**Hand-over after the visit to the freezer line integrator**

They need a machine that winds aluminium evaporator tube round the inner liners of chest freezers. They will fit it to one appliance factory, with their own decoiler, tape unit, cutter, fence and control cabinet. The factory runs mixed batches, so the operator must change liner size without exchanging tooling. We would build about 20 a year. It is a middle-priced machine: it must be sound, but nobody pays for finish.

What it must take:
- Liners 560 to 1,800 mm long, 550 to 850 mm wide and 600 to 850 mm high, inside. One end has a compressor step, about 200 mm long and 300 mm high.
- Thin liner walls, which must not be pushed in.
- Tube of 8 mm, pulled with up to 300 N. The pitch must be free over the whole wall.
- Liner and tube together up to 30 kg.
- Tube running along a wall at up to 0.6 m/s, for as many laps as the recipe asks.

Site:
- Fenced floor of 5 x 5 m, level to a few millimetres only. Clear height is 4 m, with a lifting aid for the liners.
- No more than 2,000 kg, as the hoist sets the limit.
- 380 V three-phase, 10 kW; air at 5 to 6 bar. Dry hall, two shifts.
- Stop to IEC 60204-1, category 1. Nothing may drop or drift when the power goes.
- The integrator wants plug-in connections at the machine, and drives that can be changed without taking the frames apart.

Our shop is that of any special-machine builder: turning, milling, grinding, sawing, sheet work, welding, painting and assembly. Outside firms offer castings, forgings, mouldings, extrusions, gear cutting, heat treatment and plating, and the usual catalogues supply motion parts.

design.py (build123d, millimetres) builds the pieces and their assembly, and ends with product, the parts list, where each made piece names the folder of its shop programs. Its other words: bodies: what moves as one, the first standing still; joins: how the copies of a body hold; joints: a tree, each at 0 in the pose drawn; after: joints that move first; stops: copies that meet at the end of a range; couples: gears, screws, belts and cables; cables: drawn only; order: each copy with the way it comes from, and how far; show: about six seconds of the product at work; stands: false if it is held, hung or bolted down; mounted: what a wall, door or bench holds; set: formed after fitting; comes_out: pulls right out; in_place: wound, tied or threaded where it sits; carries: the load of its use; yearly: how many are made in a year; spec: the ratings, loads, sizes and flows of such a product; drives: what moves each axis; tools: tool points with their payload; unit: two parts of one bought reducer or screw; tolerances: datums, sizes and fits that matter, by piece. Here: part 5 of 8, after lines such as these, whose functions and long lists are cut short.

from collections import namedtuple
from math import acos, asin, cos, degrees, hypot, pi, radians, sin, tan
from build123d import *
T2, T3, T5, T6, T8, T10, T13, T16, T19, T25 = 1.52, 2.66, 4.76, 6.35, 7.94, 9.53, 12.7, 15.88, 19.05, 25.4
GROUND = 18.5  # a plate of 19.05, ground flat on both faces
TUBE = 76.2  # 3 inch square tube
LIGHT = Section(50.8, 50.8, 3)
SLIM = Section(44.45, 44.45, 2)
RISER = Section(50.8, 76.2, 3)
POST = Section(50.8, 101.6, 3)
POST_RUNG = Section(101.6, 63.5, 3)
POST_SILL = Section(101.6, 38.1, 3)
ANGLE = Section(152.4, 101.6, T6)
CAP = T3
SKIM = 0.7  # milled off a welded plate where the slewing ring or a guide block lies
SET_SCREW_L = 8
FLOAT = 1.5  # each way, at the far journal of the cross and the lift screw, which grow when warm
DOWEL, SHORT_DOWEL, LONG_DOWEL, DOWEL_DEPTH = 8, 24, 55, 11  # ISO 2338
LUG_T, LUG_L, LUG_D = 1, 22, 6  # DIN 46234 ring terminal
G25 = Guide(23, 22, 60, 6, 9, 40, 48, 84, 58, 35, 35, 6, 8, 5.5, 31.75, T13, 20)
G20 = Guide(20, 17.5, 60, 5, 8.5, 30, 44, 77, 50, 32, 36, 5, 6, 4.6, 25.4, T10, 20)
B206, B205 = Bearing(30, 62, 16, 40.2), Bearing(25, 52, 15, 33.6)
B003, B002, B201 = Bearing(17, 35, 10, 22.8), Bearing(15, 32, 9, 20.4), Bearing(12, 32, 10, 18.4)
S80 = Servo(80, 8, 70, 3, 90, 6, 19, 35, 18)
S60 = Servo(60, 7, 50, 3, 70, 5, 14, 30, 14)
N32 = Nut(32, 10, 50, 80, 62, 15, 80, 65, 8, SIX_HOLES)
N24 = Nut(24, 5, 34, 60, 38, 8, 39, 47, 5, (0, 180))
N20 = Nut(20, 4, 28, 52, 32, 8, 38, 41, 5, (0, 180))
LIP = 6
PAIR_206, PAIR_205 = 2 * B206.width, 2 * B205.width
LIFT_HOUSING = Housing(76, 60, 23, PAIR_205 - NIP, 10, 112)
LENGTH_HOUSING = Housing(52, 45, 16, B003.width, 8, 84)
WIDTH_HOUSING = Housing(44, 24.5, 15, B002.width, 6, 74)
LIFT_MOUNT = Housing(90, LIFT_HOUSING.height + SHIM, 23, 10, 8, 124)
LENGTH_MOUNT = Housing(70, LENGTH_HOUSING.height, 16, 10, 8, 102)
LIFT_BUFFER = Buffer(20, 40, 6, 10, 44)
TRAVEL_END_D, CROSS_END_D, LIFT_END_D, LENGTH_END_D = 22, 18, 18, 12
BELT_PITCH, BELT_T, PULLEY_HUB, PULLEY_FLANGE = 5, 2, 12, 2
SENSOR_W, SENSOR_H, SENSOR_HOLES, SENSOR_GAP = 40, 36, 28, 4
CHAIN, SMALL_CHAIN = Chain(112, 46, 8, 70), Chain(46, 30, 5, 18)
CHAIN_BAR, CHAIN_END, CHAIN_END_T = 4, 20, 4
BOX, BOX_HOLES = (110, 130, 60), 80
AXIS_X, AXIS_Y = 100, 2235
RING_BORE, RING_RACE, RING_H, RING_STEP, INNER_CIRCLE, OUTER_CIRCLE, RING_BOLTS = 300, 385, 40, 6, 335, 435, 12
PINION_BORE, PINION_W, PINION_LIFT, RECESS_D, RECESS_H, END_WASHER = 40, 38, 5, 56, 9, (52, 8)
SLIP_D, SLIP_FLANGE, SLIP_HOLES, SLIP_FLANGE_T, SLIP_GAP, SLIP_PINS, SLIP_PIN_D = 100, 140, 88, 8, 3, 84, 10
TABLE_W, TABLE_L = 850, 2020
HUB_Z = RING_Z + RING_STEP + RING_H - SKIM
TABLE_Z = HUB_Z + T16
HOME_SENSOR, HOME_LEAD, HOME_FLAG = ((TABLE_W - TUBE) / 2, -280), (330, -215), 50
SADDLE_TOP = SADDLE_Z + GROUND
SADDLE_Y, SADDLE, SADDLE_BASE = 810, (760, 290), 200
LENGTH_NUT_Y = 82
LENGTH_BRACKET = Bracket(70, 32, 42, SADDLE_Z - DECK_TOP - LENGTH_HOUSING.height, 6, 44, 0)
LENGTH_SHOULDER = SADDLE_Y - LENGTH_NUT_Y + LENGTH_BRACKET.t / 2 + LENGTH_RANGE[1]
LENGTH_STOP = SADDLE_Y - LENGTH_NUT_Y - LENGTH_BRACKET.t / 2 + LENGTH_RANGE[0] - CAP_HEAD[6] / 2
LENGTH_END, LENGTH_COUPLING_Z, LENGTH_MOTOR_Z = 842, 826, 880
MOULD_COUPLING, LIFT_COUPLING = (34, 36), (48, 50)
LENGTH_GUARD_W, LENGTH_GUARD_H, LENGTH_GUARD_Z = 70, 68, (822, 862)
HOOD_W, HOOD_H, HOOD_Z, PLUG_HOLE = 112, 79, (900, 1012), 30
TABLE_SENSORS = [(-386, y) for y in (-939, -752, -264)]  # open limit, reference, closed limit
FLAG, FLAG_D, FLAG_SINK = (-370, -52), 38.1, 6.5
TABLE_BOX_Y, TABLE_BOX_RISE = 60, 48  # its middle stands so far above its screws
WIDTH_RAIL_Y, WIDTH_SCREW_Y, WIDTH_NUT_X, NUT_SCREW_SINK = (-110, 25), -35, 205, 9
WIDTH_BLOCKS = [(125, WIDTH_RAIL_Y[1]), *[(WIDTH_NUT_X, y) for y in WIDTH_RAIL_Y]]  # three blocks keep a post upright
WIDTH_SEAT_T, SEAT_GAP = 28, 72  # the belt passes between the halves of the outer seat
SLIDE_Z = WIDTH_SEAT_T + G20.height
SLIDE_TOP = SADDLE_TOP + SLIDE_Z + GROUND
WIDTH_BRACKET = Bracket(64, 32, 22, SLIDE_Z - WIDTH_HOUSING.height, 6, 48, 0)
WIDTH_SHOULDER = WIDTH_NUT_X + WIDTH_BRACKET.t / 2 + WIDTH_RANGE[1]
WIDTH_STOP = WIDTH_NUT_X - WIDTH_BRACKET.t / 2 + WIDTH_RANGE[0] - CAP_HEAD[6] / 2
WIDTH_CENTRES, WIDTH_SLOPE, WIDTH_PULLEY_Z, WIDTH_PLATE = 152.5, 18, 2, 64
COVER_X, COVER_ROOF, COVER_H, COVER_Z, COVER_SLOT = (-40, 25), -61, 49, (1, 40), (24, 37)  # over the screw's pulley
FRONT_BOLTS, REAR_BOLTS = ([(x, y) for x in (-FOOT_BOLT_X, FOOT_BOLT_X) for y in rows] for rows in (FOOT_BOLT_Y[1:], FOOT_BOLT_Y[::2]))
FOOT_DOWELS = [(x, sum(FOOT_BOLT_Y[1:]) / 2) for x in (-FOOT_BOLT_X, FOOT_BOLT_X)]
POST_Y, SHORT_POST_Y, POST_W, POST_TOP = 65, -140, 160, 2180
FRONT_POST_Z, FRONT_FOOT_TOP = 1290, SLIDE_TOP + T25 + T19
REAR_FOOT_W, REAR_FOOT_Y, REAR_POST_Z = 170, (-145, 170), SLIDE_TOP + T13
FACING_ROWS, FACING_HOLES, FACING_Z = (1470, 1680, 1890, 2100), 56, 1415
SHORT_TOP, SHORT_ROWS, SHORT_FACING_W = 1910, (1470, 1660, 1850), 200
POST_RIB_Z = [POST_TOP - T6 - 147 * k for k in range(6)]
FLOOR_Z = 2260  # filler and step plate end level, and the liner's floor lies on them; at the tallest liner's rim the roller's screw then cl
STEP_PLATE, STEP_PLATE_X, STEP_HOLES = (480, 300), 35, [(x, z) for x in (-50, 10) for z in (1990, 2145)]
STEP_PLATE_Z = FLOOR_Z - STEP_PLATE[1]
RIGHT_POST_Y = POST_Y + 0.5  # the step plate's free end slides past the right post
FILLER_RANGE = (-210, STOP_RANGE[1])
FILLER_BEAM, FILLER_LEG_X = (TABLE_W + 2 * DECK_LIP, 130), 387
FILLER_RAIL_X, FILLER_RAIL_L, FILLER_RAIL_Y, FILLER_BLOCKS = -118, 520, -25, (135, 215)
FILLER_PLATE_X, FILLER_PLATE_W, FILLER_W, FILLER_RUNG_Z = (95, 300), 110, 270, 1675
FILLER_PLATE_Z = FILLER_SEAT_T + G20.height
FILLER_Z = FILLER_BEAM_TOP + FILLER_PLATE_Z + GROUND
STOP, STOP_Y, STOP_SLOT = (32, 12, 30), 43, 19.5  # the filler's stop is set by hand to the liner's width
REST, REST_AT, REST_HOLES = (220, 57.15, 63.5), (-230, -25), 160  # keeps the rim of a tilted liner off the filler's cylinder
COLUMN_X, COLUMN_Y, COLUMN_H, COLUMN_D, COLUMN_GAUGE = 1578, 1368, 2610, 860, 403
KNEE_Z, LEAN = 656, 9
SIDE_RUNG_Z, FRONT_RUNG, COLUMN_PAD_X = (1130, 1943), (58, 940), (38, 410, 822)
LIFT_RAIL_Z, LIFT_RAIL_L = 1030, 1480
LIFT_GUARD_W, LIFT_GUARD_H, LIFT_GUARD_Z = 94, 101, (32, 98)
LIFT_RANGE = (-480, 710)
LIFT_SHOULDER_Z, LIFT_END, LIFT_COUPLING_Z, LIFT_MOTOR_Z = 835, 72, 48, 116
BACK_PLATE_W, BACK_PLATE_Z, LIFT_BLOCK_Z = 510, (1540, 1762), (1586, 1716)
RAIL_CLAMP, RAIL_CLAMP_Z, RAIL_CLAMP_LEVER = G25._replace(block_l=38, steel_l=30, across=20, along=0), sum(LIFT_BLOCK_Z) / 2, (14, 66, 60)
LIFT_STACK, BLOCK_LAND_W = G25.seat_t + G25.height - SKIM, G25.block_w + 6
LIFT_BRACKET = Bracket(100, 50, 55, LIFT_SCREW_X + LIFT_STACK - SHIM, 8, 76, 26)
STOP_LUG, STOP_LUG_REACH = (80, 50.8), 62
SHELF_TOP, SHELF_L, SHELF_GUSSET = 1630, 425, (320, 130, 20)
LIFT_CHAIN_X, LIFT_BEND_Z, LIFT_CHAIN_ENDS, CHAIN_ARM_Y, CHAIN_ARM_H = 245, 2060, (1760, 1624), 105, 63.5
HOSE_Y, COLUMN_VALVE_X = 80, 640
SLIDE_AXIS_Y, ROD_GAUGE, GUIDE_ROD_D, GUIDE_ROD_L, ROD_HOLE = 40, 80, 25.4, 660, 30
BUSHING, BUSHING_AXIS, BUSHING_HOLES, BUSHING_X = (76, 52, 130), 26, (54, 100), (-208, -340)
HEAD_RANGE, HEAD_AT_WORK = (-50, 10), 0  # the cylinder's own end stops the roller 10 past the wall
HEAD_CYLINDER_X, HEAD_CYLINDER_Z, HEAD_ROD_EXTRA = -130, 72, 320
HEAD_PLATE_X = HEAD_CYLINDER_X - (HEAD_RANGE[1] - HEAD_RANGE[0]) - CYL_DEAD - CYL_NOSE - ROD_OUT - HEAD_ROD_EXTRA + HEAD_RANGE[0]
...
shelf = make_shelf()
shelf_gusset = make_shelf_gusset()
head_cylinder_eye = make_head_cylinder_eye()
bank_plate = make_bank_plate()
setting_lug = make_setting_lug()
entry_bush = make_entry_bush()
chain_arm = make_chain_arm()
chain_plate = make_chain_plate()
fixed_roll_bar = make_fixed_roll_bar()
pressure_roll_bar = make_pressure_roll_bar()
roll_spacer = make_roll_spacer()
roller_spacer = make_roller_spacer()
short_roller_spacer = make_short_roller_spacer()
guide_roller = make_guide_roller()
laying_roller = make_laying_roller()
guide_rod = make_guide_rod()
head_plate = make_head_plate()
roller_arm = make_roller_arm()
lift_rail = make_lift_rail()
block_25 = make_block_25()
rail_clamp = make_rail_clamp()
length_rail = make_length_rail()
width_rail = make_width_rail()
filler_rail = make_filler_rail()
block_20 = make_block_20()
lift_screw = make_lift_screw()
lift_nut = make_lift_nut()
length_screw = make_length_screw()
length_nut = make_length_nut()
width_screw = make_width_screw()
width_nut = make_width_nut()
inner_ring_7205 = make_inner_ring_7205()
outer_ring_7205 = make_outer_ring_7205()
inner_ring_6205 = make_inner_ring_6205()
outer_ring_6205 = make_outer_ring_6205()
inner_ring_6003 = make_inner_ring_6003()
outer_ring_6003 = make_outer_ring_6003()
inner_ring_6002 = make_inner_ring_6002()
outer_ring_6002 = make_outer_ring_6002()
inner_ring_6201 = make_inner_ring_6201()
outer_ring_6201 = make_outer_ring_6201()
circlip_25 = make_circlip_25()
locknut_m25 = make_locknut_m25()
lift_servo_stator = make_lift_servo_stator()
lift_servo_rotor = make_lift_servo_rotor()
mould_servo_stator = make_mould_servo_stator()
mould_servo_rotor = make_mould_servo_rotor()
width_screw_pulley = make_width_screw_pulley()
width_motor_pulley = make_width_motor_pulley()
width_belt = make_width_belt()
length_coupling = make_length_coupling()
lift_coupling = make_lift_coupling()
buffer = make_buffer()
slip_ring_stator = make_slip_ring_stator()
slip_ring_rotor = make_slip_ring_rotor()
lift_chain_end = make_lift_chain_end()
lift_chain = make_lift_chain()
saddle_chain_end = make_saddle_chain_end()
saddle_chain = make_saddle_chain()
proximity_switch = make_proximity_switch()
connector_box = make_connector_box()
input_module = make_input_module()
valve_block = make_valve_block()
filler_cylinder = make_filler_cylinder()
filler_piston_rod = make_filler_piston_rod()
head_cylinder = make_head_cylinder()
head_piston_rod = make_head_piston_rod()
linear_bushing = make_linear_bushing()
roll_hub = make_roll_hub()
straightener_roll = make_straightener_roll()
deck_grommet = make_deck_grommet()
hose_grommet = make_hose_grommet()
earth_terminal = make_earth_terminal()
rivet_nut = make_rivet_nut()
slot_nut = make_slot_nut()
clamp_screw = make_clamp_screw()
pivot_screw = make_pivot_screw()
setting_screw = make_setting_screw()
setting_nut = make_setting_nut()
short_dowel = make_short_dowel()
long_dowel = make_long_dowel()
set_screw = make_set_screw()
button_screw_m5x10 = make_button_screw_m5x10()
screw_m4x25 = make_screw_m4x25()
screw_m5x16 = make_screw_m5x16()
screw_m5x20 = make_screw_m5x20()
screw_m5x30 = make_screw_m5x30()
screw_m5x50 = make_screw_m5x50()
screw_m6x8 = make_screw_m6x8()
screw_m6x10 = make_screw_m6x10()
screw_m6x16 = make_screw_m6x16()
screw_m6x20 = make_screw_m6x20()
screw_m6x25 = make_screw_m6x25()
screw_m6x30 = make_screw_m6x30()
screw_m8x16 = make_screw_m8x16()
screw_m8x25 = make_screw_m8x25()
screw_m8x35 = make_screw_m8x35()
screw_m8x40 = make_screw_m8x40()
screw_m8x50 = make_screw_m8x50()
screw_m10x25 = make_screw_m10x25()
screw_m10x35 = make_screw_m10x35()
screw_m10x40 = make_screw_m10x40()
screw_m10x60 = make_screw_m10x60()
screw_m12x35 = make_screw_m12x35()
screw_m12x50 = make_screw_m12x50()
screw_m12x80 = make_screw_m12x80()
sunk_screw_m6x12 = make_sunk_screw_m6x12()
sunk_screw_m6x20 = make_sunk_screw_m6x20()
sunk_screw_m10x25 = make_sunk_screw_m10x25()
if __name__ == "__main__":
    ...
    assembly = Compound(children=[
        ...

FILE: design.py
        PINION * Pos(0, 0, T13 + PINION_LIFT) * pinion,  # Pinion-1
        PINION * Pos(0, 0, T13 + PINION_LIFT + PINION_W - RECESS_H) * end_washer,  # End washer-1
        *[at * sunk_screw_m10x25 for at in over(PINION, [(0, 0)], T13 + PINION_LIFT + PINION_W - RECESS_H + T8)],  # Sunk screw M10x25
        STAND_FACE * Pos(*HOME_SENSOR) * proximity_switch,  # Proximity switch-5
        *[at * screw_m5x20 for at in over(STAND_FACE, grid(SENSOR_HOLES, 0, *HOME_SENSOR), 12)],  # Screw M5x20
        # table
        *[at * short_dowel for at in over(RING, ring_dowels(OUTER_CIRCLE), RING_STEP + RING_H - DOWEL_DEPTH)],  # Short dowel
        Pos(AXIS_X, AXIS_Y, HUB_Z) * hub_plate,  # Hub plate-1
        *[TABLE * Pos(TUBE - TABLE_W / 2, y) * TO_RIGHT * table_cross_tube for y in TABLE_ROW_Y],  # Table cross tube
        *[TABLE * Pos(s * (TABLE_W - TUBE) / 2, CAP - TABLE_L / 2) * TO_REAR * table_side_tube for s in BOTH],  # Table side tube
        *[TABLE * Rot(Z=a) * Pos(s * (TABLE_W - TUBE) / 2, CAP - TABLE_L / 2) * TO_FRONT * table_cap for a in (0, 180) for s in BOTH],  # Table cap
        TABLE * Pos(*HOME_SENSOR, -TUBE / 2 - T19) * home_flag,  # Home flag-1
        TABLE_BOX * table_pad,  # Table pad-1
        DECK * Pos(0, 0, -T10) * deck,  # Deck-1
        DECK * deck_grommet,  # Deck grommet-1
        *[at * screw_m12x35 for at in over(Pos(AXIS_X, AXIS_Y), ring_holes(OUTER_CIRCLE), TABLE_Z)],  # Screw M12x35
        SLIP_RING * slip_ring_stator,  # Slip ring stator-1
        SLIP_RING * slip_ring_rotor,  # Slip ring rotor-1
        *[at * screw_m6x16 for at in over(SLIP_RING * FLIP, grid(SLIP_HOLES, SLIP_HOLES))],  # Screw M6x16
        TABLE_BOX * Pos(0, TABLE_BOX_RISE, T10) * input_module,  # Input module-1
        *[at * screw_m5x20 for at in over(TABLE_BOX, grid(BOX_HOLES, 0), T10 + 12)],  # Screw M5x20
        *[at * riser_tab for at in over(DECK, TAB_SPOTS[:6])],  # Riser tab
        LENGTH_TRACKS[0] * Pos(0, -G20.seat_t - RISER.h / 2, CAP) * riser,  # Riser-1
        *[LENGTH_TRACKS[0] * Pos(0, -G20.seat_t - RISER.h / 2, z) * riser_cap for z in (0, TABLE_L - CAP)],  # Riser cap
        LENGTH_TRACKS[0] * length_rail_seat,  # Length rail seat-1
        *[at * riser_tab for at in over(DECK, TAB_SPOTS[6:])],  # Riser tab
        LENGTH_TRACKS[1] * Pos(0, -G20.seat_t - RISER.h / 2, CAP) * riser,  # Riser-2
        *[LENGTH_TRACKS[1] * Pos(0, -G20.seat_t - RISER.h / 2, z) * riser_cap for z in (0, TABLE_L - CAP)],  # Riser cap
        LENGTH_TRACKS[1] * length_rail_seat,  # Length rail seat-2
        *[at * screw_m8x16 for at in over(DECK, TAB_SCREWS, T8)],  # Screw M8x16
        *[track * length_rail for track in LENGTH_TRACKS],  # Length rail
        *[at * screw_m5x16 for at in rail_screws(LENGTH_TRACKS, G20, TABLE_L)],  # Screw M5x16
        *[at * TO_REAR * block_20 for at in over(FRONT_SADDLE, SADDLE_BLOCKS[1::2], -GROUND - G20.height)],  # Block 20
        *[at * TO_REAR * block_20 for at in over(FRONT_SADDLE, SADDLE_BLOCKS[::2], -GROUND - G20.height)],  # Block 20
        *[at * TO_REAR * block_20 for at in over(REAR_SADDLE, SADDLE_BLOCKS[1::2], -GROUND - G20.height)],  # Block 20
        *[at * TO_REAR * block_20 for at in over(REAR_SADDLE, SADDLE_BLOCKS[::2], -GROUND - G20.height)],  # Block 20
        *[at * proximity_switch for at in over(DECK, TABLE_SENSORS)],  # Proximity switch
        *[at * screw_m5x20 for spot in TABLE_SENSORS for at in over(DECK, grid(SENSOR_HOLES, 0, *spot), 12)],  # Screw M5x20
        *[at * screw_m6x8 for at in over(DECK, grid(0, 2 * LENGTH_STOP))],  # Screw M6x8
        *[at * saddle_chain_end for at in SADDLE_CHAINS],  # Saddle chain end
        *[at * saddle_chain for at in SADDLE_CHAINS],  # Saddle chain
        *[at * sunk_screw_m6x12 for at in over(DECK, DECK_CHAIN_SCREWS, CHAIN_END_T)],  # Sunk screw M6x12
        # mould length drive
        LENGTH_SCREW * length_screw,  # Length screw-1
        *[LENGTH_SCREW * end * Pos(0, 0, SADDLE_Y - LENGTH_NUT_Y - LENGTH_BRACKET.t / 2) * length_nut for end in ENDS],  # Length nut
        *[LENGTH_SCREW * end * Pos(0, 0, SADDLE_Y - LENGTH_NUT_Y - LENGTH_BRACKET.t / 2) * length_nut_bracket for end in ENDS],  # Length nut bracket
        *[at * screw_m5x16 for end in ENDS for at in over(LENGTH_SCREW * end * Pos(0, 0, SADDLE_Y - LENGTH_NUT_Y - LENGTH_BRACKET.t / 2) * FLIP, polar(N24.circle, N24.angles), N24.flange_t)],  # Screw M5x16
        LENGTH_SCREW * Pos(0, 0, LENGTH_SHOULDER) * inner_ring_6003,  # Inner ring 6003-1
        LENGTH_SCREW * Pos(0, 0, LENGTH_SHOULDER) * outer_ring_6003,  # Outer ring 6003-1
        LENGTH_SCREW * Pos(0, 0, LENGTH_HOUSING_Z) * FLIP * length_housing,  # Length housing-1
        LENGTH_SCREW * FLIP * Pos(0, 0, LENGTH_SHOULDER) * inner_ring_6003,  # Inner ring 6003-2
        LENGTH_SCREW * FLIP * Pos(0, 0, LENGTH_SHOULDER) * outer_ring_6003,  # Outer ring 6003-2
        LENGTH_SCREW * FLIP * Pos(0, 0, LENGTH_HOUSING_Z) * FLIP * length_housing,  # Length housing-2
        LENGTH_SCREW * Pos(0, 0, LENGTH_COUPLING_Z) * length_coupling,  # Length coupling-1
        *[at * screw_m8x25 for at in over(DECK, LENGTH_HOUSING_SCREWS, LENGTH_HOUSING.foot)],  # Screw M8x25
        LENGTH_SCREW * Pos(0, 0, LENGTH_MOUNT_Z) * length_motor_mount,  # Length motor mount-1
        LENGTH_MOTOR * Rot(Z=90) * mould_servo_stator,  # Mould servo stator-1
        LENGTH_MOTOR * Rot(Z=180) * mould_servo_rotor,  # Mould servo rotor-1
        *[at * screw_m5x16 for at in over(LENGTH_MOTOR * FLIP, servo_holes(S60), S60.flange)],  # Screw M5x16
        *[at * screw_m8x25 for at in over(DECK, LENGTH_MOUNT_SCREWS, LENGTH_MOUNT.foot)],  # Screw M8x25
        *[LENGTH_SCREW * Pos(0, d / 2 + SET_SCREW_L, LENGTH_COUPLING_Z + z) * ON_Y * set_screw for d, z in ((LENGTH_END_D, 6), (S60.shaft, MOULD_COUPLING[1] - 6))],  # Set screw
        LENGTH_SCREW * Pos(0, -LENGTH_HOUSING.height, LENGTH_GUARD_Z[0]) * length_guard,  # Length guard-1
        LENGTH_SCREW * Pos(0, -LENGTH_HOUSING.height, HOOD_Z[0]) * motor_hood,  # Motor hood-1
        LENGTH_SCREW * Pos(0, -LENGTH_HOUSING.height, HOOD_Z[1]) * hood_end,  # Hood end-1
        *[at * button_screw_m5x10 for at in over(DECK, HOOD_SCREWS + LENGTH_GUARD_SCREWS, T2)],  # Button screw M5x10
        # front saddle
        FRONT_SADDLE * Pos(0, 0, -GROUND) * saddle,  # Saddle-1
        FRONT_SCREW * Pos(0, -WIDTH_HOUSING.height, COVER_Z[0]) * pulley_guard,  # Pulley guard-1
        FRONT_SCREW * Pos(0, -WIDTH_HOUSING.height, COVER_Z[1]) * pulley_guard_cheek,  # Pulley guard cheek-1
        *[at * FLIP * button_screw_m5x10 for at in over(FRONT_SADDLE, PULLEY_GUARD_SCREWS, -GROUND - T2)],  # Button screw M5x10
        *[at * screw_m5x16 for at in over(FRONT_SADDLE, SADDLE_SCREWS, SADDLE_GRIP - GROUND)],  # Screw M5x16
        *[at * screw_m6x30 for at in over(FRONT_SADDLE, grid(LENGTH_BRACKET.across, 0, 0, LENGTH_NUT_Y))],  # Screw M6x30
        *[at * screw_m4x25 for at in over(FRONT_SADDLE, SADDLE_CHAIN_SCREWS)],  # Screw M4x25
        FRONT_SADDLE * Pos(*FLAG, -GROUND) * switch_flag,  # Switch flag-1
        *[at * screw_m6x25 for at in over(FRONT_SADDLE, [FLAG], -FLAG_SINK)],  # Screw M6x25
        *[FRONT_TRACKS[0] * Pos(0, 0, z) * end * short_rail_seat for z, end in zip((0, SADDLE[0]), ENDS)],  # Short rail seat
        FRONT_TRACKS[1] * width_rail_seat,  # Width rail seat-1
        *[track * width_rail for track in FRONT_TRACKS],  # Width rail
        *[at * screw_m5x50 for at in over(FRONT_SADDLE, WIDTH_RAIL_SCREWS, WIDTH_SEAT_T + G20.h - G20.sink)],  # Screw M5x50
        *[at * TO_RIGHT * block_20 for at in over(FRONT_SADDLE, WIDTH_BLOCKS + mirrored(WIDTH_BLOCKS), WIDTH_SEAT_T)],  # Block 20
        *[at * screw_m6x8 for at in over(FRONT_SADDLE, grid(2 * WIDTH_STOP, 0, 0, WIDTH_SCREW_Y)[::-1])],  # Screw M6x8
        FRONT_SCREW * width_screw,  # Width screw-1
        FRONT_SCREW * Pos(0, 0, WIDTH_PULLEY_Z) * width_screw_pulley,  # Width screw pulley-1
        FRONT_SCREW * Pos(0, N20.d / 2 - 1 + SET_SCREW_L, WIDTH_PULLEY_Z + PULLEY_HUB / 2) * ON_Y * set_screw,  # Set screw-7
        *[FRONT_SCREW * end * Pos(0, 0, WIDTH_NUT_X - WIDTH_BRACKET.t / 2) * width_nut for end in ENDS],  # Width nut
        *[FRONT_SCREW * end * Pos(0, 0, WIDTH_NUT_X - WIDTH_BRACKET.t / 2) * width_nut_bracket for end in ENDS],  # Width nut bracket
        *[at * screw_m5x16 for end in ENDS for at in over(FRONT_SCREW * end * Pos(0, 0, WIDTH_NUT_X - WIDTH_BRACKET.t / 2) * FLIP, polar(N20.circle, N20.angles), N20.flange_t)],  # Screw M5x16
        FRONT_SCREW * Pos(0, 0, WIDTH_SHOULDER) * inner_ring_6002,  # Inner ring 6002-1
        FRONT_SCREW * Pos(0, 0, WIDTH_SHOULDER) * outer_ring_6002,  # Outer ring 6002-1
        FRONT_SCREW * Pos(0, 0, WIDTH_HOUSING_Z) * FLIP * width_housing,  # Width housing-1
        FRONT_SCREW * FLIP * Pos(0, 0, WIDTH_SHOULDER) * inner_ring_6002,  # Inner ring 6002-2
        FRONT_SCREW * FLIP * Pos(0, 0, WIDTH_SHOULDER) * outer_ring_6002,  # Outer ring 6002-2
        FRONT_SCREW * FLIP * Pos(0, 0, WIDTH_HOUSING_Z) * FLIP * width_housing,  # Width housing-2
        FRONT_SCREW * Pos(0, 0, WIDTH_PULLEY_Z + PULLEY_HUB + PULLEY_FLANGE + 1) * width_belt,  # Width belt-1
        FRONT_MOTOR * width_motor_plate,  # Width motor plate-1
        FRONT_MOTOR * Rot(Z=180) * mould_servo_stator,  # Mould servo stator-2
        FRONT_MOTOR * mould_servo_rotor,  # Mould servo rotor-2
        *[at * screw_m5x16 for at in over(FRONT_MOTOR * FLIP, servo_holes(S60), S60.flange)],  # Screw M5x16
        FRONT_MOTOR * Pos(0, 0, T10 + WIDTH_PULLEY_Z) * width_motor_pulley,  # Width motor pulley-1
        FRONT_MOTOR * Pos(0, S60.shaft / 2 + SET_SCREW_L, T10 + WIDTH_PULLEY_Z + PULLEY_HUB / 2) * ON_Y * set_screw,  # Set screw-8
        *[at * screw_m6x25 for at in over(FRONT_SADDLE, WIDTH_HOUSING_SCREWS, WIDTH_HOUSING.foot)],  # Screw M6x25
        *[at * screw_m5x30 for at in over(FRONT_SADDLE, TAIL_SCREWS)],  # Screw M5x30
        FRONT_SCREW * Pos(0, -WIDTH_HOUSING.height, COVER_Z[0]) * belt_cover,  # Belt cover-1
        FRONT_SCREW * Pos(0, -WIDTH_HOUSING.height, COVER_Z[0] - T2) * cover_end,  # Cover end-1
        FRONT_SCREW * Pos(0, -WIDTH_HOUSING.height, COVER_Z[1]) * cover_end,  # Cover end-2
        *[at * button_screw_m5x10 for at in over(FRONT_SADDLE, COVER_SCREWS, T2)],  # Button screw M5x10
        # front right post
        FRONT_RIGHT * Pos(0, 0, SADDLE_TOP + SLIDE_Z) * slide_plate,  # Slide plate-1
        *[at * screw_m5x16 for at in over(FRONT_RIGHT, SLIDE_SCREWS, SADDLE_TOP + SLIDE_Z + SADDLE_GRIP)],  # Screw M5x16
        *[at * screw_m6x20 for at in over(FRONT_RIGHT, SLIDE_NUT_SCREWS, SLIDE_TOP - NUT_SCREW_SINK)],  # Screw M6x20
        *[at * long_dowel for at in over(FRONT_RIGHT, FOOT_DOWELS, SLIDE_TOP - DOWEL_DEPTH)],  # Long dowel
        FRONT_RIGHT * Pos(0, 0, SLIDE_TOP) * packer,  # Packer-1
        FRONT_RIGHT * Pos(0, 0, FRONT_FOOT_TOP - T19) * front_post_foot,  # Front post foot-1
        FRONT_RIGHT * Pos((POST_W - POST.w) / 2, POST_Y + POST.h / 2, FRONT_POST_Z) * outer_post_tube,  # Outer post tube-1
        FRONT_RIGHT * Pos(-(POST_W - POST.w) / 2, POST_Y + POST.h / 2, FRONT_POST_Z) * inner_post_tube,  # Inner post tube-1
        FRONT_RIGHT * Pos(POST.w - POST_W / 2, POST_Y + POST.h / 2, FRONT_FOOT_TOP + POST_SILL.h / 2) * TO_RIGHT * post_sill,  # Post sill-1
        FRONT_RIGHT * Pos(POST.w - POST_W / 2, POST_Y + POST.h / 2, POST_TOP - CAP - POST_RUNG.h / 2) * TO_RIGHT * post_rung,  # Post rung-1
        FRONT_RIGHT * Pos(0, POST_Y + POST.h / 2, POST_TOP - CAP) * post_cap,  # Post cap-1
        *[at * rivet_nut for z in FACING_ROWS for at in over(FRONT_RIGHT * Pos(POST_W / 2, POST_Y + POST.h / 2) * TO_RIGHT, grid(FACING_HOLES, 0, 0, z))],  # Rivet nut
        FRONT_RIGHT * Pos(POST_W / 2, POST_Y + POST.h / 2) * TO_RIGHT * Pos(0, FACING_Z) * facing,  # Facing-1
        *[at * sunk_screw_m6x20 for z in FACING_ROWS for at in over(FRONT_RIGHT * Pos(POST_W / 2, POST_Y + POST.h / 2) * TO_RIGHT, grid(FACING_HOLES, 0, 0, z), T5)],  # Sunk screw M6x20
        *[at * screw_m10x60 for at in over(FRONT_RIGHT, FRONT_BOLTS, FRONT_FOOT_TOP)],  # Screw M10x60
        # front left post
        FRONT_LEFT * Pos(0, 0, SADDLE_TOP + SLIDE_Z) * mirrored_slide_plate,  # Mirrored slide plate-1
        *[at * screw_m5x16 for at in over(FRONT_LEFT, mirrored(SLIDE_SCREWS), SADDLE_TOP + SLIDE_Z + SADDLE_GRIP)],  # Screw M5x16
        *[at * screw_m6x20 for at in over(FRONT_LEFT, mirrored(SLIDE_NUT_SCREWS), SLIDE_TOP - NUT_SCREW_SINK)],  # Screw M6x20
        *[at * long_dowel for at in over(FRONT_LEFT, FOOT_DOWELS, SLIDE_TOP - DOWEL_DEPTH)],  # Long dowel
        FRONT_LEFT * Pos(0, 0, SLIDE_TOP) * packer,  # Packer-2
        FRONT_LEFT * Pos(0, 0, FRONT_FOOT_TOP - T19) * front_post_foot,  # Front post foot-2
        FRONT_LEFT * Pos(-(POST_W - POST.w) / 2, POST_Y + POST.h / 2, FRONT_POST_Z) * Rot(Z=180) * outer_post_tube,  # Outer post tube-2
        FRONT_LEFT * Pos((POST_W - POST.w) / 2, POST_Y + POST.h / 2, FRONT_POST_Z) * inner_post_tube,  # Inner post tube-2
        FRONT_LEFT * Pos(POST.w - POST_W / 2, POST_Y + POST.h / 2, FRONT_FOOT_TOP + POST_SILL.h / 2) * TO_RIGHT * post_sill,  # Post sill-2
        FRONT_LEFT * Pos(POST.w - POST_W / 2, POST_Y + POST.h / 2, POST_TOP - CAP - POST_RUNG.h / 2) * TO_RIGHT * post_rung,  # Post rung-2
        FRONT_LEFT * Pos(0, POST_Y + POST.h / 2, POST_TOP - CAP) * post_cap,  # Post cap-2
        *[at * rivet_nut for z in FACING_ROWS for at in over(FRONT_LEFT * Pos(-POST_W / 2, POST_Y + POST.h / 2) * TO_LEFT, grid(FACING_HOLES, 0, 0, z))],  # Rivet nut
        FRONT_LEFT * Pos(-POST_W / 2, POST_Y + POST.h / 2) * TO_LEFT * Pos(0, FACING_Z) * facing,  # Facing-2
        *[at * sunk_screw_m6x20 for z in FACING_ROWS for at in over(FRONT_LEFT * Pos(-POST_W / 2, POST_Y + POST.h / 2) * TO_LEFT, grid(FACING_HOLES, 0, 0, z), T5)],  # Sunk screw M6x20
        *[at * screw_m10x60 for at in over(FRONT_LEFT, FRONT_BOLTS, FRONT_FOOT_TOP)],  # Screw M10x60
        # rear saddle
        REAR_SADDLE * Pos(0, 0, -GROUND) * saddle,  # Saddle-2
        REAR_SCREW * Pos(0, -WIDTH_HOUSING.height, COVER_Z[0]) * pulley_guard,  # Pulley guard-2
        REAR_SCREW * Pos(0, -WIDTH_HOUSING.height, COVER_Z[1]) * pulley_guard_cheek,  # Pulley guard cheek-2
        *[at * FLIP * button_screw_m5x10 for at in over(REAR_SADDLE, PULLEY_GUARD_SCREWS, -GROUND - T2)],  # Button screw M5x10
        *[at * screw_m5x16 for at in over(REAR_SADDLE, SADDLE_SCREWS, SADDLE_GRIP - GROUND)],  # Screw M5x16
        *[at * screw_m6x30 for at in over(REAR_SADDLE, grid(LENGTH_BRACKET.across, 0, 0, LENGTH_NUT_Y))],  # Screw M6x30
        *[at * screw_m4x25 for at in over(REAR_SADDLE, SADDLE_CHAIN_SCREWS)],  # Screw M4x25
        *[REAR_TRACKS[0] * Pos(0, 0, z) * end * short_rail_seat for z, end in zip((0, SADDLE[0]), ENDS)],  # Short rail seat
        REAR_TRACKS[1] * width_rail_seat,  # Width rail seat-2
        *[track * width_rail for track in REAR_TRACKS],  # Width rail
        *[at * screw_m5x50 for at in over(REAR_SADDLE, WIDTH_RAIL_SCREWS, WIDTH_SEAT_T + G20.h - G20.sink)],  # Screw M5x50
        *[at * TO_RIGHT * block_20 for at in over(REAR_SADDLE, WIDTH_BLOCKS + mirrored(WIDTH_BLOCKS), WIDTH_SEAT_T)],  # Block 20
        *[at * screw_m6x8 for at in over(REAR_SADDLE, grid(2 * WIDTH_STOP, 0, 0, WIDTH_SCREW_Y)[::-1])],  # Screw M6x8
        REAR_SCREW * width_screw,  # Width screw-2
        REAR_SCREW * Pos(0, 0, WIDTH_PULLEY_Z) * width_screw_pulley,  # Width screw pulley-2
        REAR_SCREW * Pos(0, N20.d / 2 - 1 + SET_SCREW_L, WIDTH_PULLEY_Z + PULLEY_HUB / 2) * ON_Y * set_screw,  # Set screw-9
        *[REAR_SCREW * end * Pos(0, 0, WIDTH_NUT_X - WIDTH_BRACKET.t / 2) * width_nut for end in ENDS],  # Width nut
        *[REAR_SCREW * end * Pos(0, 0, WIDTH_NUT_X - WIDTH_BRACKET.t / 2) * width_nut_bracket for end in ENDS],  # Width nut bracket
        *[at * screw_m5x16 for end in ENDS for at in over(REAR_SCREW * end * Pos(0, 0, WIDTH_NUT_X - WIDTH_BRACKET.t / 2) * FLIP, polar(N20.circle, N20.angles), N20.flange_t)],  # Screw M5x16
        REAR_SCREW * Pos(0, 0, WIDTH_SHOULDER) * inner_ring_6002,  # Inner ring 6002-3
        REAR_SCREW * Pos(0, 0, WIDTH_SHOULDER) * outer_ring_6002,  # Outer ring 6002-3
        REAR_SCREW * Pos(0, 0, WIDTH_HOUSING_Z) * FLIP * width_housing,  # Width housing-3
        REAR_SCREW * FLIP * Pos(0, 0, WIDTH_SHOULDER) * inner_ring_6002,  # Inner ring 6002-4
        REAR_SCREW * FLIP * Pos(0, 0, WIDTH_SHOULDER) * outer_ring_6002,  # Outer ring 6002-4
        REAR_SCREW * FLIP * Pos(0, 0, WIDTH_HOUSING_Z) * FLIP * width_housing,  # Width housing-4
        REAR_SCREW * Pos(0, 0, WIDTH_PULLEY_Z + PULLEY_HUB + PULLEY_FLANGE + 1) * width_belt,  # Width belt-2
        REAR_MOTOR * width_motor_plate,  # Width motor plate-2
        REAR_MOTOR * Rot(Z=180) * mould_servo_stator,  # Mould servo stator-3
        REAR_MOTOR * mould_servo_rotor,  # Mould servo rotor-3
        *[at * screw_m5x16 for at in over(REAR_MOTOR * FLIP, servo_holes(S60), S60.flange)],  # Screw M5x16
        REAR_MOTOR * Pos(0, 0, T10 + WIDTH_PULLEY_Z) * width_motor_pulley,  # Width motor pulley-2
        REAR_MOTOR * Pos(0, S60.shaft / 2 + SET_SCREW_L, T10 + WIDTH_PULLEY_Z + PULLEY_HUB / 2) * ON_Y * set_screw,  # Set screw-10
        *[at * screw_m6x25 for at in over(REAR_SADDLE, WIDTH_HOUSING_SCREWS, WIDTH_HOUSING.foot)],  # Screw M6x25
        *[at * screw_m5x30 for at in over(REAR_SADDLE, TAIL_SCREWS)],  # Screw M5x30
        REAR_SCREW * Pos(0, -WIDTH_HOUSING.height, COVER_Z[0]) * belt_cover,  # Belt cover-2
        REAR_SCREW * Pos(0, -WIDTH_HOUSING.height, COVER_Z[0] - T2) * cover_end,  # Cover end-3
        REAR_SCREW * Pos(0, -WIDTH_HOUSING.height, COVER_Z[1]) * cover_end,  # Cover end-4
        *[at * button_screw_m5x10 for at in over(REAR_SADDLE, COVER_SCREWS, T2)],  # Button screw M5x10
        # rear left post
        REAR_LEFT * Pos(0, 0, SADDLE_TOP + SLIDE_Z) * slide_plate,  # Slide plate-2
        *[at * screw_m5x16 for at in over(REAR_LEFT, SLIDE_SCREWS, SADDLE_TOP + SLIDE_Z + SADDLE_GRIP)],  # Screw M5x16
        *[at * screw_m6x20 for at in over(REAR_LEFT, SLIDE_NUT_SCREWS, SLIDE_TOP - NUT_SCREW_SINK)],  # Screw M6x20
        *[at * short_dowel for at in over(REAR_LEFT, FOOT_DOWELS, SLIDE_TOP - DOWEL_DEPTH)],  # Short dowel
        REAR_LEFT * Pos(0, 0, REAR_POST_Z - T13) * rear_post_foot,  # Rear post foot-1
        REAR_LEFT * Pos(POST_W / 2, POST_Y, REAR_POST_Z) * left_rear_post,  # Left rear post-1
        REAR_LEFT * Pos(POST_W / 2, SHORT_POST_Y, REAR_POST_Z) * left_short_post,  # Left short post-1
        *[REAR_LEFT * Pos((POST_W / 2 - ANGLE.wall), POST_Y + ANGLE.wall, z + T6) * FLIP * post_rib for z in POST_RIB_Z],  # Post rib
        REAR_LEFT * Pos(POST_W / 2, POST_Y + POST.h / 2) * TO_RIGHT * Pos(0, FACING_Z) * facing,  # Facing-3

        *[at * sunk_screw_m6x12 for z in FACING_ROWS for at in over(REAR_LEFT * Pos(POST_W / 2, POST_Y + POST.h / 2) * TO_RIGHT, grid(FACING_HOLES, 0, 0, z), T5)],  # Sunk screw M6x12
        REAR_LEFT * Pos(POST_W / 2, SHORT_POST_Y + ANGLE.h / 2) * TO_RIGHT * Pos(0, SHORT_ROWS[1]) * short_facing,  # Short facing-1
        *[at * sunk_screw_m6x12 for z in SHORT_ROWS for at in over(REAR_LEFT * Pos(POST_W / 2, SHORT_POST_Y + ANGLE.h / 2) * TO_RIGHT, grid(FACING_HOLES, 0, 0, z), T5)],  # Sunk screw M6x12
        REAR_LEFT * Pos(0, POST_Y, STEP_PLATE_Z) * TO_FRONT * step_plate,  # Step plate-1
        *[at * sunk_screw_m6x12 for at in over(REAR_LEFT * Pos(0, POST_Y) * TO_FRONT, STEP_HOLES, T5)],  # Sunk screw M6x12
        *[at * screw_m10x25 for at in over(REAR_LEFT, REAR_BOLTS, REAR_POST_Z)],  # Screw M10x25
        # rear right post
        REAR_RIGHT * Pos(0, 0, SADDLE_TOP + SLIDE_Z) * mirrored_slide_plate,  # Mirrored slide plate-2
        *[at * screw_m5x16 for at in over(REAR_RIGHT, mirrored(SLIDE_SCREWS), SADDLE_TOP + SLIDE_Z + SADDLE_GRIP)],  # Screw M5x16
        *[at * screw_m6x20 for at in over(REAR_RIGHT, mirrored(SLIDE_NUT_SCREWS), SLIDE_TOP - NUT_SCREW_SINK)],  # Screw M6x20
        *[at * short_dowel for at in over(REAR_RIGHT, FOOT_DOWELS, SLIDE_TOP - DOWEL_DEPTH)],  # Short dowel
        REAR_RIGHT * Pos(0, 0, REAR_POST_Z - T13) * rear_post_foot,  # Rear post foot-2
        REAR_RIGHT * Pos(-POST_W / 2, RIGHT_POST_Y, REAR_POST_Z) * right_rear_post,  # Right rear post-1
        REAR_RIGHT * Pos(-POST_W / 2, SHORT_POST_Y, REAR_POST_Z) * right_short_post,  # Right short post-1
        *[REAR_RIGHT * Pos(-(POST_W / 2 - ANGLE.wall), RIGHT_POST_Y + ANGLE.wall, z) * post_rib for z in POST_RIB_Z],  # Post rib
        TUBE_CLAMP * tube_clamp,  # Tube clamp-1
        REAR_RIGHT * Pos(-POST_W / 2, RIGHT_POST_Y + POST.h / 2) * TO_LEFT * Pos(0, FACING_Z) * facing,  # Facing-4
        *[at * sunk_screw_m6x12 for z in FACING_ROWS for at in over(REAR_RIGHT * Pos(-POST_W / 2, RIGHT_POST_Y + POST.h / 2) * TO_LEFT, grid(FACING_HOLES, 0, 0, z), T5)],  # Sunk screw M6x12
        REAR_RIGHT * Pos(-POST_W / 2, SHORT_POST_Y + ANGLE.h / 2) * TO_LEFT * Pos(0, SHORT_ROWS[1]) * Rot(Z=180) * short_facing,  # Short facing-2
        *[at * sunk_screw_m6x12 for z in SHORT_ROWS for at in over(REAR_RIGHT * Pos(-POST_W / 2, SHORT_POST_Y + ANGLE.h / 2) * TO_LEFT, grid(FACING_HOLES, 0, 0, z), T5)],  # Sunk screw M6x12
        CLAMP_SCREW * clamp_screw,  # Clamp screw-1
        *[at * screw_m10x25 for at in over(REAR_RIGHT, REAR_BOLTS, REAR_POST_Z)],  # Screw M10x25
        # filler
        *[DECK * Pos(s * FILLER_LEG_X, 0) * Rot(Z=90) * riser_tab for s in BOTH],  # Riser tab
        *[DECK * Pos(s * FILLER_LEG_X, 0, T8) * filler_leg for s in BOTH],  # Filler leg
        FILLER * Pos(0, 0, -T16) * filler_beam,  # Filler beam-1
        FILLER_CYLINDER * EYE * filler_cylinder_eye,  # Filler cylinder eye-1
        FILLER_CYLINDER * Rot(Z=-90) * filler_cylinder,  # Filler cylinder-1
        FILLER_CYLINDER * Pos(0, 0, -FILLER_RANGE[0]) * filler_piston_rod,  # Filler piston rod-1
        FILLER_CYLINDER * PIVOT * pivot_screw,  # Pivot screw-1
        FILLER * Pos(*REST_AT) * liner_rest,  # Liner rest-1
        *[at * screw_m8x35 for at in over(FILLER * Pos(*REST_AT) * FLIP, grid(REST_HOLES, 0), T16)],  # Screw M8x35
        FILLER_TRACK * filler_rail_seat,  # Filler rail seat-1
        FILLER_TRACK * filler_rail,  # Filler rail-1
        *[at * screw_m5x16 for at in rail_screws([FILLER_TRACK], G20, FILLER_RAIL_L)],  # Screw M5x16
        FILLER_TRACK * Pos(0, 0, FILLER_BLOCKS[0] - FILLER_RAIL_X) * block_20,  # Block 20-21
        FILLER_TRACK * Pos(0, 0, FILLER_BLOCKS[1] - FILLER_RAIL_X) * block_20,  # Block 20-22
        FILLER * Pos(0, 0, FILLER_PLATE_Z) * filler_plate,  # Filler plate-1
        FILLER_CYLINDER * Pos(0, 0, FILLER_LUG_X - FILLER_EYE_X) * filler_lug,  # Filler lug-1
        FILLER_FRAME * Pos(0, SLIM.w - FILLER_W / 2, FILLER_Z + SLIM.h / 2) * TO_REAR * filler_rung,  # Filler rung-1
        *[FILLER_FRAME * Pos(0, s * (FILLER_W - SLIM.w) / 2, FILLER_Z) * filler_upright for s in BOTH],  # Filler upright
        *[FILLER_FRAME * Pos(0, SLIM.w - FILLER_W / 2, z) * TO_REAR * filler_rung for z in (FILLER_RUNG_Z, FLOOR_Z - CAP - SLIM.h / 2)],  # Filler rung
        *[FILLER_FRAME * Pos(0, s * (FILLER_W - SLIM.w) / 2, FLOOR_Z - CAP) * slim_cap for s in BOTH],  # Slim cap
        *[at * screw_m5x20 for at in over(FILLER, FILLER_BLOCK_SCREWS, FILLER_PLATE_Z + FILLER_GRIP)],  # Screw M5x20
        FILLER_STOP * filler_stop,  # Filler stop-1
        FILLER_STOP * Pos(0, 0, STOP[2]) * screw_m12x50,  # Screw M12x50-1
        FILLER_STOP * Pos(0, 0, -T16) * slot_nut,  # Slot nut-1
        *[at * screw_m8x16 for at in over(DECK, FILLER_SCREWS, T8)],  # Screw M8x16
        # column
        *[side * Pos(x, 0) * Rot(Z=a) * column_pad for side, a in zip(SIDES, (180, 0)) for x in COLUMN_PAD_X],  # Column pad
        *[side * Pos(TUBE / 2, 0, T13) * column_upright for side in SIDES],  # Column upright
        *[side * Pos(strut_x(KNEE_Z), 0, T13) * column_leg for side in SIDES],  # Column leg
        *[side * Pos(TUBE, 0, z) * TO_RIGHT * column_base_rung for side in SIDES for z in (BASE_RUNG_Z, KNEE_RUNG_Z)],  # Column base rung
        *[side * Pos(strut_x(KNEE_Z), 0, KNEE_Z) * Rot(Y=-LEAN) * column_strut for side in SIDES],  # Column strut
        *[side * Pos(TUBE, 0, SIDE_RUNG_Z[0]) * TO_RIGHT * Rot(Z=90) * column_lower_rung for side in SIDES],  # Column lower rung
        *[side * Pos(TUBE, 0, SIDE_RUNG_Z[1]) * TO_RIGHT * Rot(Z=90) * column_upper_rung for side in SIDES],  # Column upper rung
        LIFT_TOP * LIFT_SEAT * Pos(0, 0, -T13) * upper_bearing_plate,  # Upper bearing plate-1
        *[side * Pos(TUBE, 0, TOP_RUNG_Z) * TO_RIGHT * column_top_rung for side in SIDES],  # Column top rung
        *[SIDES[0] * Pos(x, TUBE / 2, z) * TO_REAR * column_cross_rung for x, z in CROSS_RUNGS],  # Column cross rung
        SIDES[0] * Pos(FRONT_RUNG[0], TUBE / 2, FRONT_RUNG[1]) * TO_REAR * column_front_rung,  # Column front rung-1
        *[side * Pos(TUBE / 2, 0, COLUMN_H - CAP) * tube_cap_piece for side in SIDES],  # Tube cap
        *[side * Pos(TUBE + TOP_RUNG_L, 0, TOP_RUNG_Z) * TO_RIGHT * tube_cap_piece for side in SIDES],  # Tube cap
        *[track * lift_rail_seat for track in LIFT_TRACKS],  # Lift rail seat
        LIFT_SCREW * LIFT_SEAT * Pos(0, 0, -T13) * lower_bearing_plate,  # Lower bearing plate-1
        *[side * Pos(-STOP_LUG_REACH, 0, BACK_PLATE_Z[0] + LIFT_RANGE[0] - LIFT_BUFFER.length - T13) * stop_lug for side in SIDES],  # Stop lug
        SIDES[1] * Pos(CHAIN_PLATE_X[0] + T10 + LIGHT.w / 2, -TUBE / 2, SIDE_RUNG_Z[1]) * TO_FRONT * chain_stub,  # Chain stub-1
        HANGER * chain_hanger,  # Chain hanger-1
        *[at * mounting_pad for at in LIFT_PADS + [COLUMN_BOX, COLUMN_VALVE_PAD]],  # Mounting pad
        *[track * lift_rail for track in LIFT_TRACKS],  # Lift rail
        *[at * screw_m6x25 for at in rail_screws(LIFT_TRACKS, G25, LIFT_RAIL_L)],  # Screw M6x25
        *[track * Pos(0, 0, LIFT_BLOCK_Z[0] - LIFT_RAIL_Z) * block_25 for track in LIFT_TRACKS],  # Block 25
        *[track * Pos(0, 0, LIFT_BLOCK_Z[1] - LIFT_RAIL_Z) * block_25 for track in LIFT_TRACKS],  # Block 25
        LIFT_TRACKS[0] * Pos(0, 0, RAIL_CLAMP_Z - LIFT_RAIL_Z) * rail_clamp,  # Rail clamp-1
        *[side * Pos(-STOP_LUG_REACH, 0, BACK_PLATE_Z[0] + LIFT_RANGE[0] - LIFT_BUFFER.length) * buffer for side in SIDES],  # Buffer
        *[pad * Pos(0, 0, T10) * proximity_switch for pad in LIFT_PADS],  # Proximity switch
        *[at * screw_m5x20 for pad in LIFT_PADS for at in over(pad, grid(SENSOR_HOLES, 0), T10 + 12)],  # Screw M5x20
        COLUMN_BOX * Pos(0, 0, T10) * connector_box,  # Connector box-2
        *[at * screw_m5x20 for at in over(COLUMN_BOX, grid(BOX_HOLES, 0), T10 + 12)],  # Screw M5x20
        COLUMN_VALVE_PAD * Pos(0, 0, T10) * valve_block,  # Valve block-2
        *[at * screw_m5x20 for at in over(COLUMN_VALVE_PAD, grid(BOX_HOLES, 0), T10 + 12)],  # Screw M5x20
        # lift drive
        *[end * LIFT_SEAT * Pos(0, -housing_mid(LIFT_HOUSING)) * lift_housing_shim for end in (LIFT_SCREW, LIFT_TOP)],  # Lift housing shim
        LIFT_SCREW * lift_screw,  # Lift screw-1
        LIFT_NUT * lift_nut,  # Lift nut-1
        LIFT_NUT * lift_nut_bracket,  # Lift nut bracket-1
        *[at * screw_m8x25 for at in over(LIFT_NUT * FLIP, polar(N32.circle, N32.angles), N32.flange_t)],  # Screw M8x25
        LIFT_SCREW * lift_housing,  # Lift housing-1
        LIFT_SCREW * inner_ring_7205,  # Inner ring 7205-3
        LIFT_SCREW * outer_ring_7205,  # Outer ring 7205-3
        LIFT_SCREW * Pos(0, 0, B205.width) * inner_ring_7205,  # Inner ring 7205-4
        LIFT_SCREW * Pos(0, 0, B205.width) * outer_ring_7205,  # Outer ring 7205-4
        LIFT_SCREW * Pos(0, 0, PAIR_205) * locknut_m25,  # Locknut M25-2
        LIFT_SCREW * Pos(0, 0, PAIR_205) * lift_retainer,  # Lift retainer-1
        *[at * screw_m6x16 for at in over(LIFT_SCREW, retainer_holes(LIFT_HOUSING), PAIR_205 + T6)],  # Screw M6x16
        LIFT_SCREW * Pos(0, 0, LIFT_COUPLING_Z) * lift_coupling,  # Lift coupling-1
        LIFT_TOP * lift_housing,  # Lift housing-2
        LIFT_TOP * Pos(0, -LIFT_BUFFER.drop, -LIP) * FLIP * buffer,  # Buffer-3
        LIFT_TOP * inner_ring_6205,  # Inner ring 6205-2
        LIFT_TOP * outer_ring_6205,  # Outer ring 6205-2
        LIFT_TOP * Pos(0, 0, B205.width + FLOAT) * circlip_25,  # Circlip 25-2
        *[at * screw_m10x35 for end in (LIFT_SCREW, LIFT_TOP) for at in over(end * on_top(-LIFT_HOUSING.height), housing_screws(LIFT_HOUSING), LIFT_HOUSING.foot)],  # Screw M10x35
        LIFT_SCREW * Pos(0, 0, LIFT_MOTOR_Z - LIFT_MOUNT.seat) * lift_motor_mount,  # Lift motor mount-1
        LIFT_MOTOR * Rot(Z=180) * lift_servo_stator,  # Lift servo stator-1
        LIFT_MOTOR * Rot(Z=180) * lift_servo_rotor,  # Lift servo rotor-1
        *[at * screw_m6x20 for at in over(LIFT_MOTOR * FLIP, servo_holes(S80), S80.flange)],  # Screw M6x20
        *[at * screw_m8x35 for at in over(LIFT_SCREW * LIFT_SEAT, grid(LIFT_MOUNT.across, 0, 0, LIFT_MOUNT.seat - LIFT_MOTOR_Z - housing_mid(LIFT_MOUNT)), LIFT_MOUNT.foot)],  # Screw M8x35
        *[LIFT_SCREW * Pos(0, d / 2 + SET_SCREW_L, LIFT_COUPLING_Z + z) * ON_Y * set_screw for d, z in ((LIFT_END_D, 6), (S80.shaft, LIFT_COUPLING[1] - 6))],  # Set screw
        LIFT_SCREW * Pos(0, -LIFT_MOUNT.height, LIFT_GUARD_Z[0]) * lift_guard,  # Lift guard-1
        *[at * button_screw_m5x10 for at in over(LIFT_SCREW * LIFT_SEAT, LIFT_GUARD_SCREWS, T2)],  # Button screw M5x10
        EARTHS[3] * earth_terminal,  # Earth terminal-4
        EARTHS[3] * Pos(0, 0, LUG_T) * screw_m6x10,  # Screw M6x10-6
        # lift carriage
        LIFT_NUT * on_top(LIFT_BRACKET.rise) * Pos(0, -LIFT_BRACKET.t / 2) * lift_nut_shim,  # Lift nut shim-1
        HEAD * TO_RIGHT * back_plate,  # Back plate-1
        HEAD * Pos(0, 0, -T13) * shelf,  # Shelf-1
        *[HEAD * Pos(0, s * (BACK_PLATE_W - T10) / 2 - T10 / 2) * TO_REAR * shelf_gusset for s in BOTH],  # Shelf gusset
        HEAD_CYLINDER * EYE * head_cylinder_eye,  # Head cylinder eye-1
        BANKS[1] * Pos(0, 0, -T10) * bank_plate,  # Bank plate-1
        *[at * Pos(0, 0, SETTING_LUG_Y) * setting_lug for at in SETTINGS],  # Setting lug
        HEAD * Pos(T16, LINE_Y, LINE_Z) * TO_RIGHT * entry_bush,  # Entry bush-1
        *[at * screw_m6x20 for at in over(HEAD * Pos(T16 - SKIM, 0, -SHELF_TOP) * TO_LEFT, BACK_PLATE_SCREWS, LIFT_GRIP)],  # Screw M6x20
        *[at * screw_m8x25 for at in over(HEAD * TO_LEFT, LIFT_NUT_SCREWS)],  # Screw M8x25
        HEAD * Pos(0, HOSE_Y, HEAD_CYLINDER_Z) * TO_LEFT * hose_grommet,  # Hose grommet-1
        CHAIN_PLATE * chain_plate,  # Chain plate-1
        COLUMN * Pos(-LIFT_STACK, CHAIN_ARM_Y, LIFT_CHAIN_ENDS[1]) * TO_RIGHT * chain_arm,  # Chain arm-1
        *[at * screw_m6x25 for at in over(HEAD * TO_LEFT, [(-y, z) for y, z in CHAIN_ARM_SCREWS])],  # Screw M6x25
        LIFT_CHAIN * lift_chain_end,  # Lift chain end-1
        LIFT_CHAIN * lift_chain,  # Lift chain-1
        *[at * sunk_screw_m6x12 for at in over(HANGER * FLIP, grid(CHAIN.holes, 0), CHAIN_END_T)],  # Sunk screw M6x12
        *[at * sunk_screw_m6x12 for at in over(CHAIN_PLATE * FLIP, grid(CHAIN.holes, 0), CHAIN_END_T)],  # Sunk screw M6x12
        # straightener and guide rollers
        *[bank * fixed_roll_bar for bank in BANKS],  # Fixed roll bar
        *[bank * pressure_roll_bar for bank in BANKS],  # Pressure roll bar
        *[at * screw_m6x20 for bank in BANKS for at in over(bank, FIXED_BAR_SCREWS + PRESSURE_BAR_SCREWS, T13)],  # Screw M6x20
        *[at * screw_m6x20 for at in over(HEAD * Pos(T16 - SKIM, 0, -SHELF_TOP) * TO_LEFT, RAIL_CLAMP_SCREWS, LIFT_GRIP)],  # Screw M6x20
        *[at * Pos(0, 0, SETTING_LUG_Y + T10) * setting_nut for at in SETTINGS],  # Setting nut
        *[at * Pos(0, 0, ROLL_BAR_Y + ROLL_BAR[1] / 2 + SETTING_L) * setting_screw for at in SETTINGS],  # Setting screw
        *[roll * Pos(0, 0, -ROLL_SPACER[2]) * roll_spacer for roll in ROLLS],  # Roll spacer
        *[roll * roll_hub for roll in ROLLS[:5]],  # Roll hub
        *[roll * straightener_roll for roll in ROLLS[:5]],  # Straightener roll
        *[roll * roll_hub for roll in ROLLS[5:]],  # Roll hub
        *[roll * straightener_roll for roll in ROLLS[5:]],  # Straightener roll
        *[at * screw_m8x50 for roll in ROLLS for at in over(roll, [(0, 0)], ROLL_W)],  # Screw M8x50
        NEAR_ROLLER * Pos(0, 0, -SPACER[2]) * roller_spacer,  # Roller spacer-1
        NEAR_ROLLER * guide_roller,  # Guide roller-1
        NEAR_ROLLER * outer_ring_6201,  # Outer ring 6201-1
        NEAR_ROLLER * inner_ring_6201,  # Inner ring 6201-1
        NEAR_ROLLER * Pos(0, 0, B201.width) * roller_spacer,  # Roller spacer-2
        NEAR_ROLLER * Pos(0, 0, ROLLER_H - B201.width) * outer_ring_6201,  # Outer ring 6201-2
        NEAR_ROLLER * Pos(0, 0, ROLLER_H - B201.width) * inner_ring_6201,  # Inner ring 6201-2
        NEAR_ROLLER * Pos(0, 0, ROLLER_H) * screw_m12x80,  # Screw M12x80-1
        FAR_ROLLER * Pos(0, 0, -SPACER[2]) * roller_spacer,  # Roller spacer-3
        FAR_ROLLER * guide_roller,  # Guide roller-2
        FAR_ROLLER * outer_ring_6201,  # Outer ring 6201-3
        FAR_ROLLER * inner_ring_6201,  # Inner ring 6201-3
        FAR_ROLLER * Pos(0, 0, B201.width) * roller_spacer,  # Roller spacer-4
        FAR_ROLLER * Pos(0, 0, ROLLER_H - B201.width) * outer_ring_6201,  # Outer ring 6201-4
        FAR_ROLLER * Pos(0, 0, ROLLER_H - B201.width) * inner_ring_6201,  # Inner ring 6201-4
        FAR_ROLLER * Pos(0, 0, ROLLER_H) * screw_m12x80,  # Screw M12x80-2
        # laying head
        *[at * TO_RIGHT * linear_bushing for at in over(HEAD, BUSHING_SPOTS, BUSHING_AXIS)],  # Linear bushing
        *[at * FLIP * screw_m8x25 for at in over(HEAD, BUSHING_SCREWS, -T13)],  # Screw M8x25
        HEAD_CYLINDER * Rot(Z=90) * head_cylinder,  # Head cylinder-1
        HEAD_CYLINDER * Pos(0, 0, -HEAD_RANGE[0]) * head_piston_rod,  # Head piston rod-1
        HEAD_CYLINDER * PIVOT * pivot_screw,  # Pivot screw-2
        HEAD_PLATE * head_plate,  # Head plate-1
        HEAD * Pos(HEAD_PLATE_X - HEAD_PLATE_T, SLIDE_AXIS_Y - ARM_T / 2) * TO_REAR * roller_arm,  # Roller arm-1
        *[at * screw_m8x40 for at in over(HEAD_PLATE * FLIP, [(0, z) for z in ARM_SCREWS])],  # Screw M8x40
        *[at * guide_rod for at in over(HEAD_PLATE * FLIP, grid(ROD_GAUGE, 0, 0, BUSHING_AXIS))],  # Guide rod
        *[at * screw_m10x40 for at in over(HEAD_PLATE, grid(ROD_GAUGE, 0, 0, BUSHING_AXIS), HEAD_PLATE_T)],  # Screw M10x40
        LAYING_ROLLER * Pos(0, 0, -SPACER[2]) * roller_spacer,  # Roller spacer-5
        LAYING_ROLLER * laying_roller,  # Laying roller-1
        LAYING_ROLLER * outer_ring_6201,  # Outer ring 6201-5
        LAYING_ROLLER * inner_ring_6201,  # Inner ring 6201-5
        LAYING_ROLLER * Pos(0, 0, B201.width) * short_roller_spacer,  # Short roller spacer-1
        LAYING_ROLLER * Pos(0, 0, LAYING_H - B201.width) * outer_ring_6201,  # Outer ring 6201-6
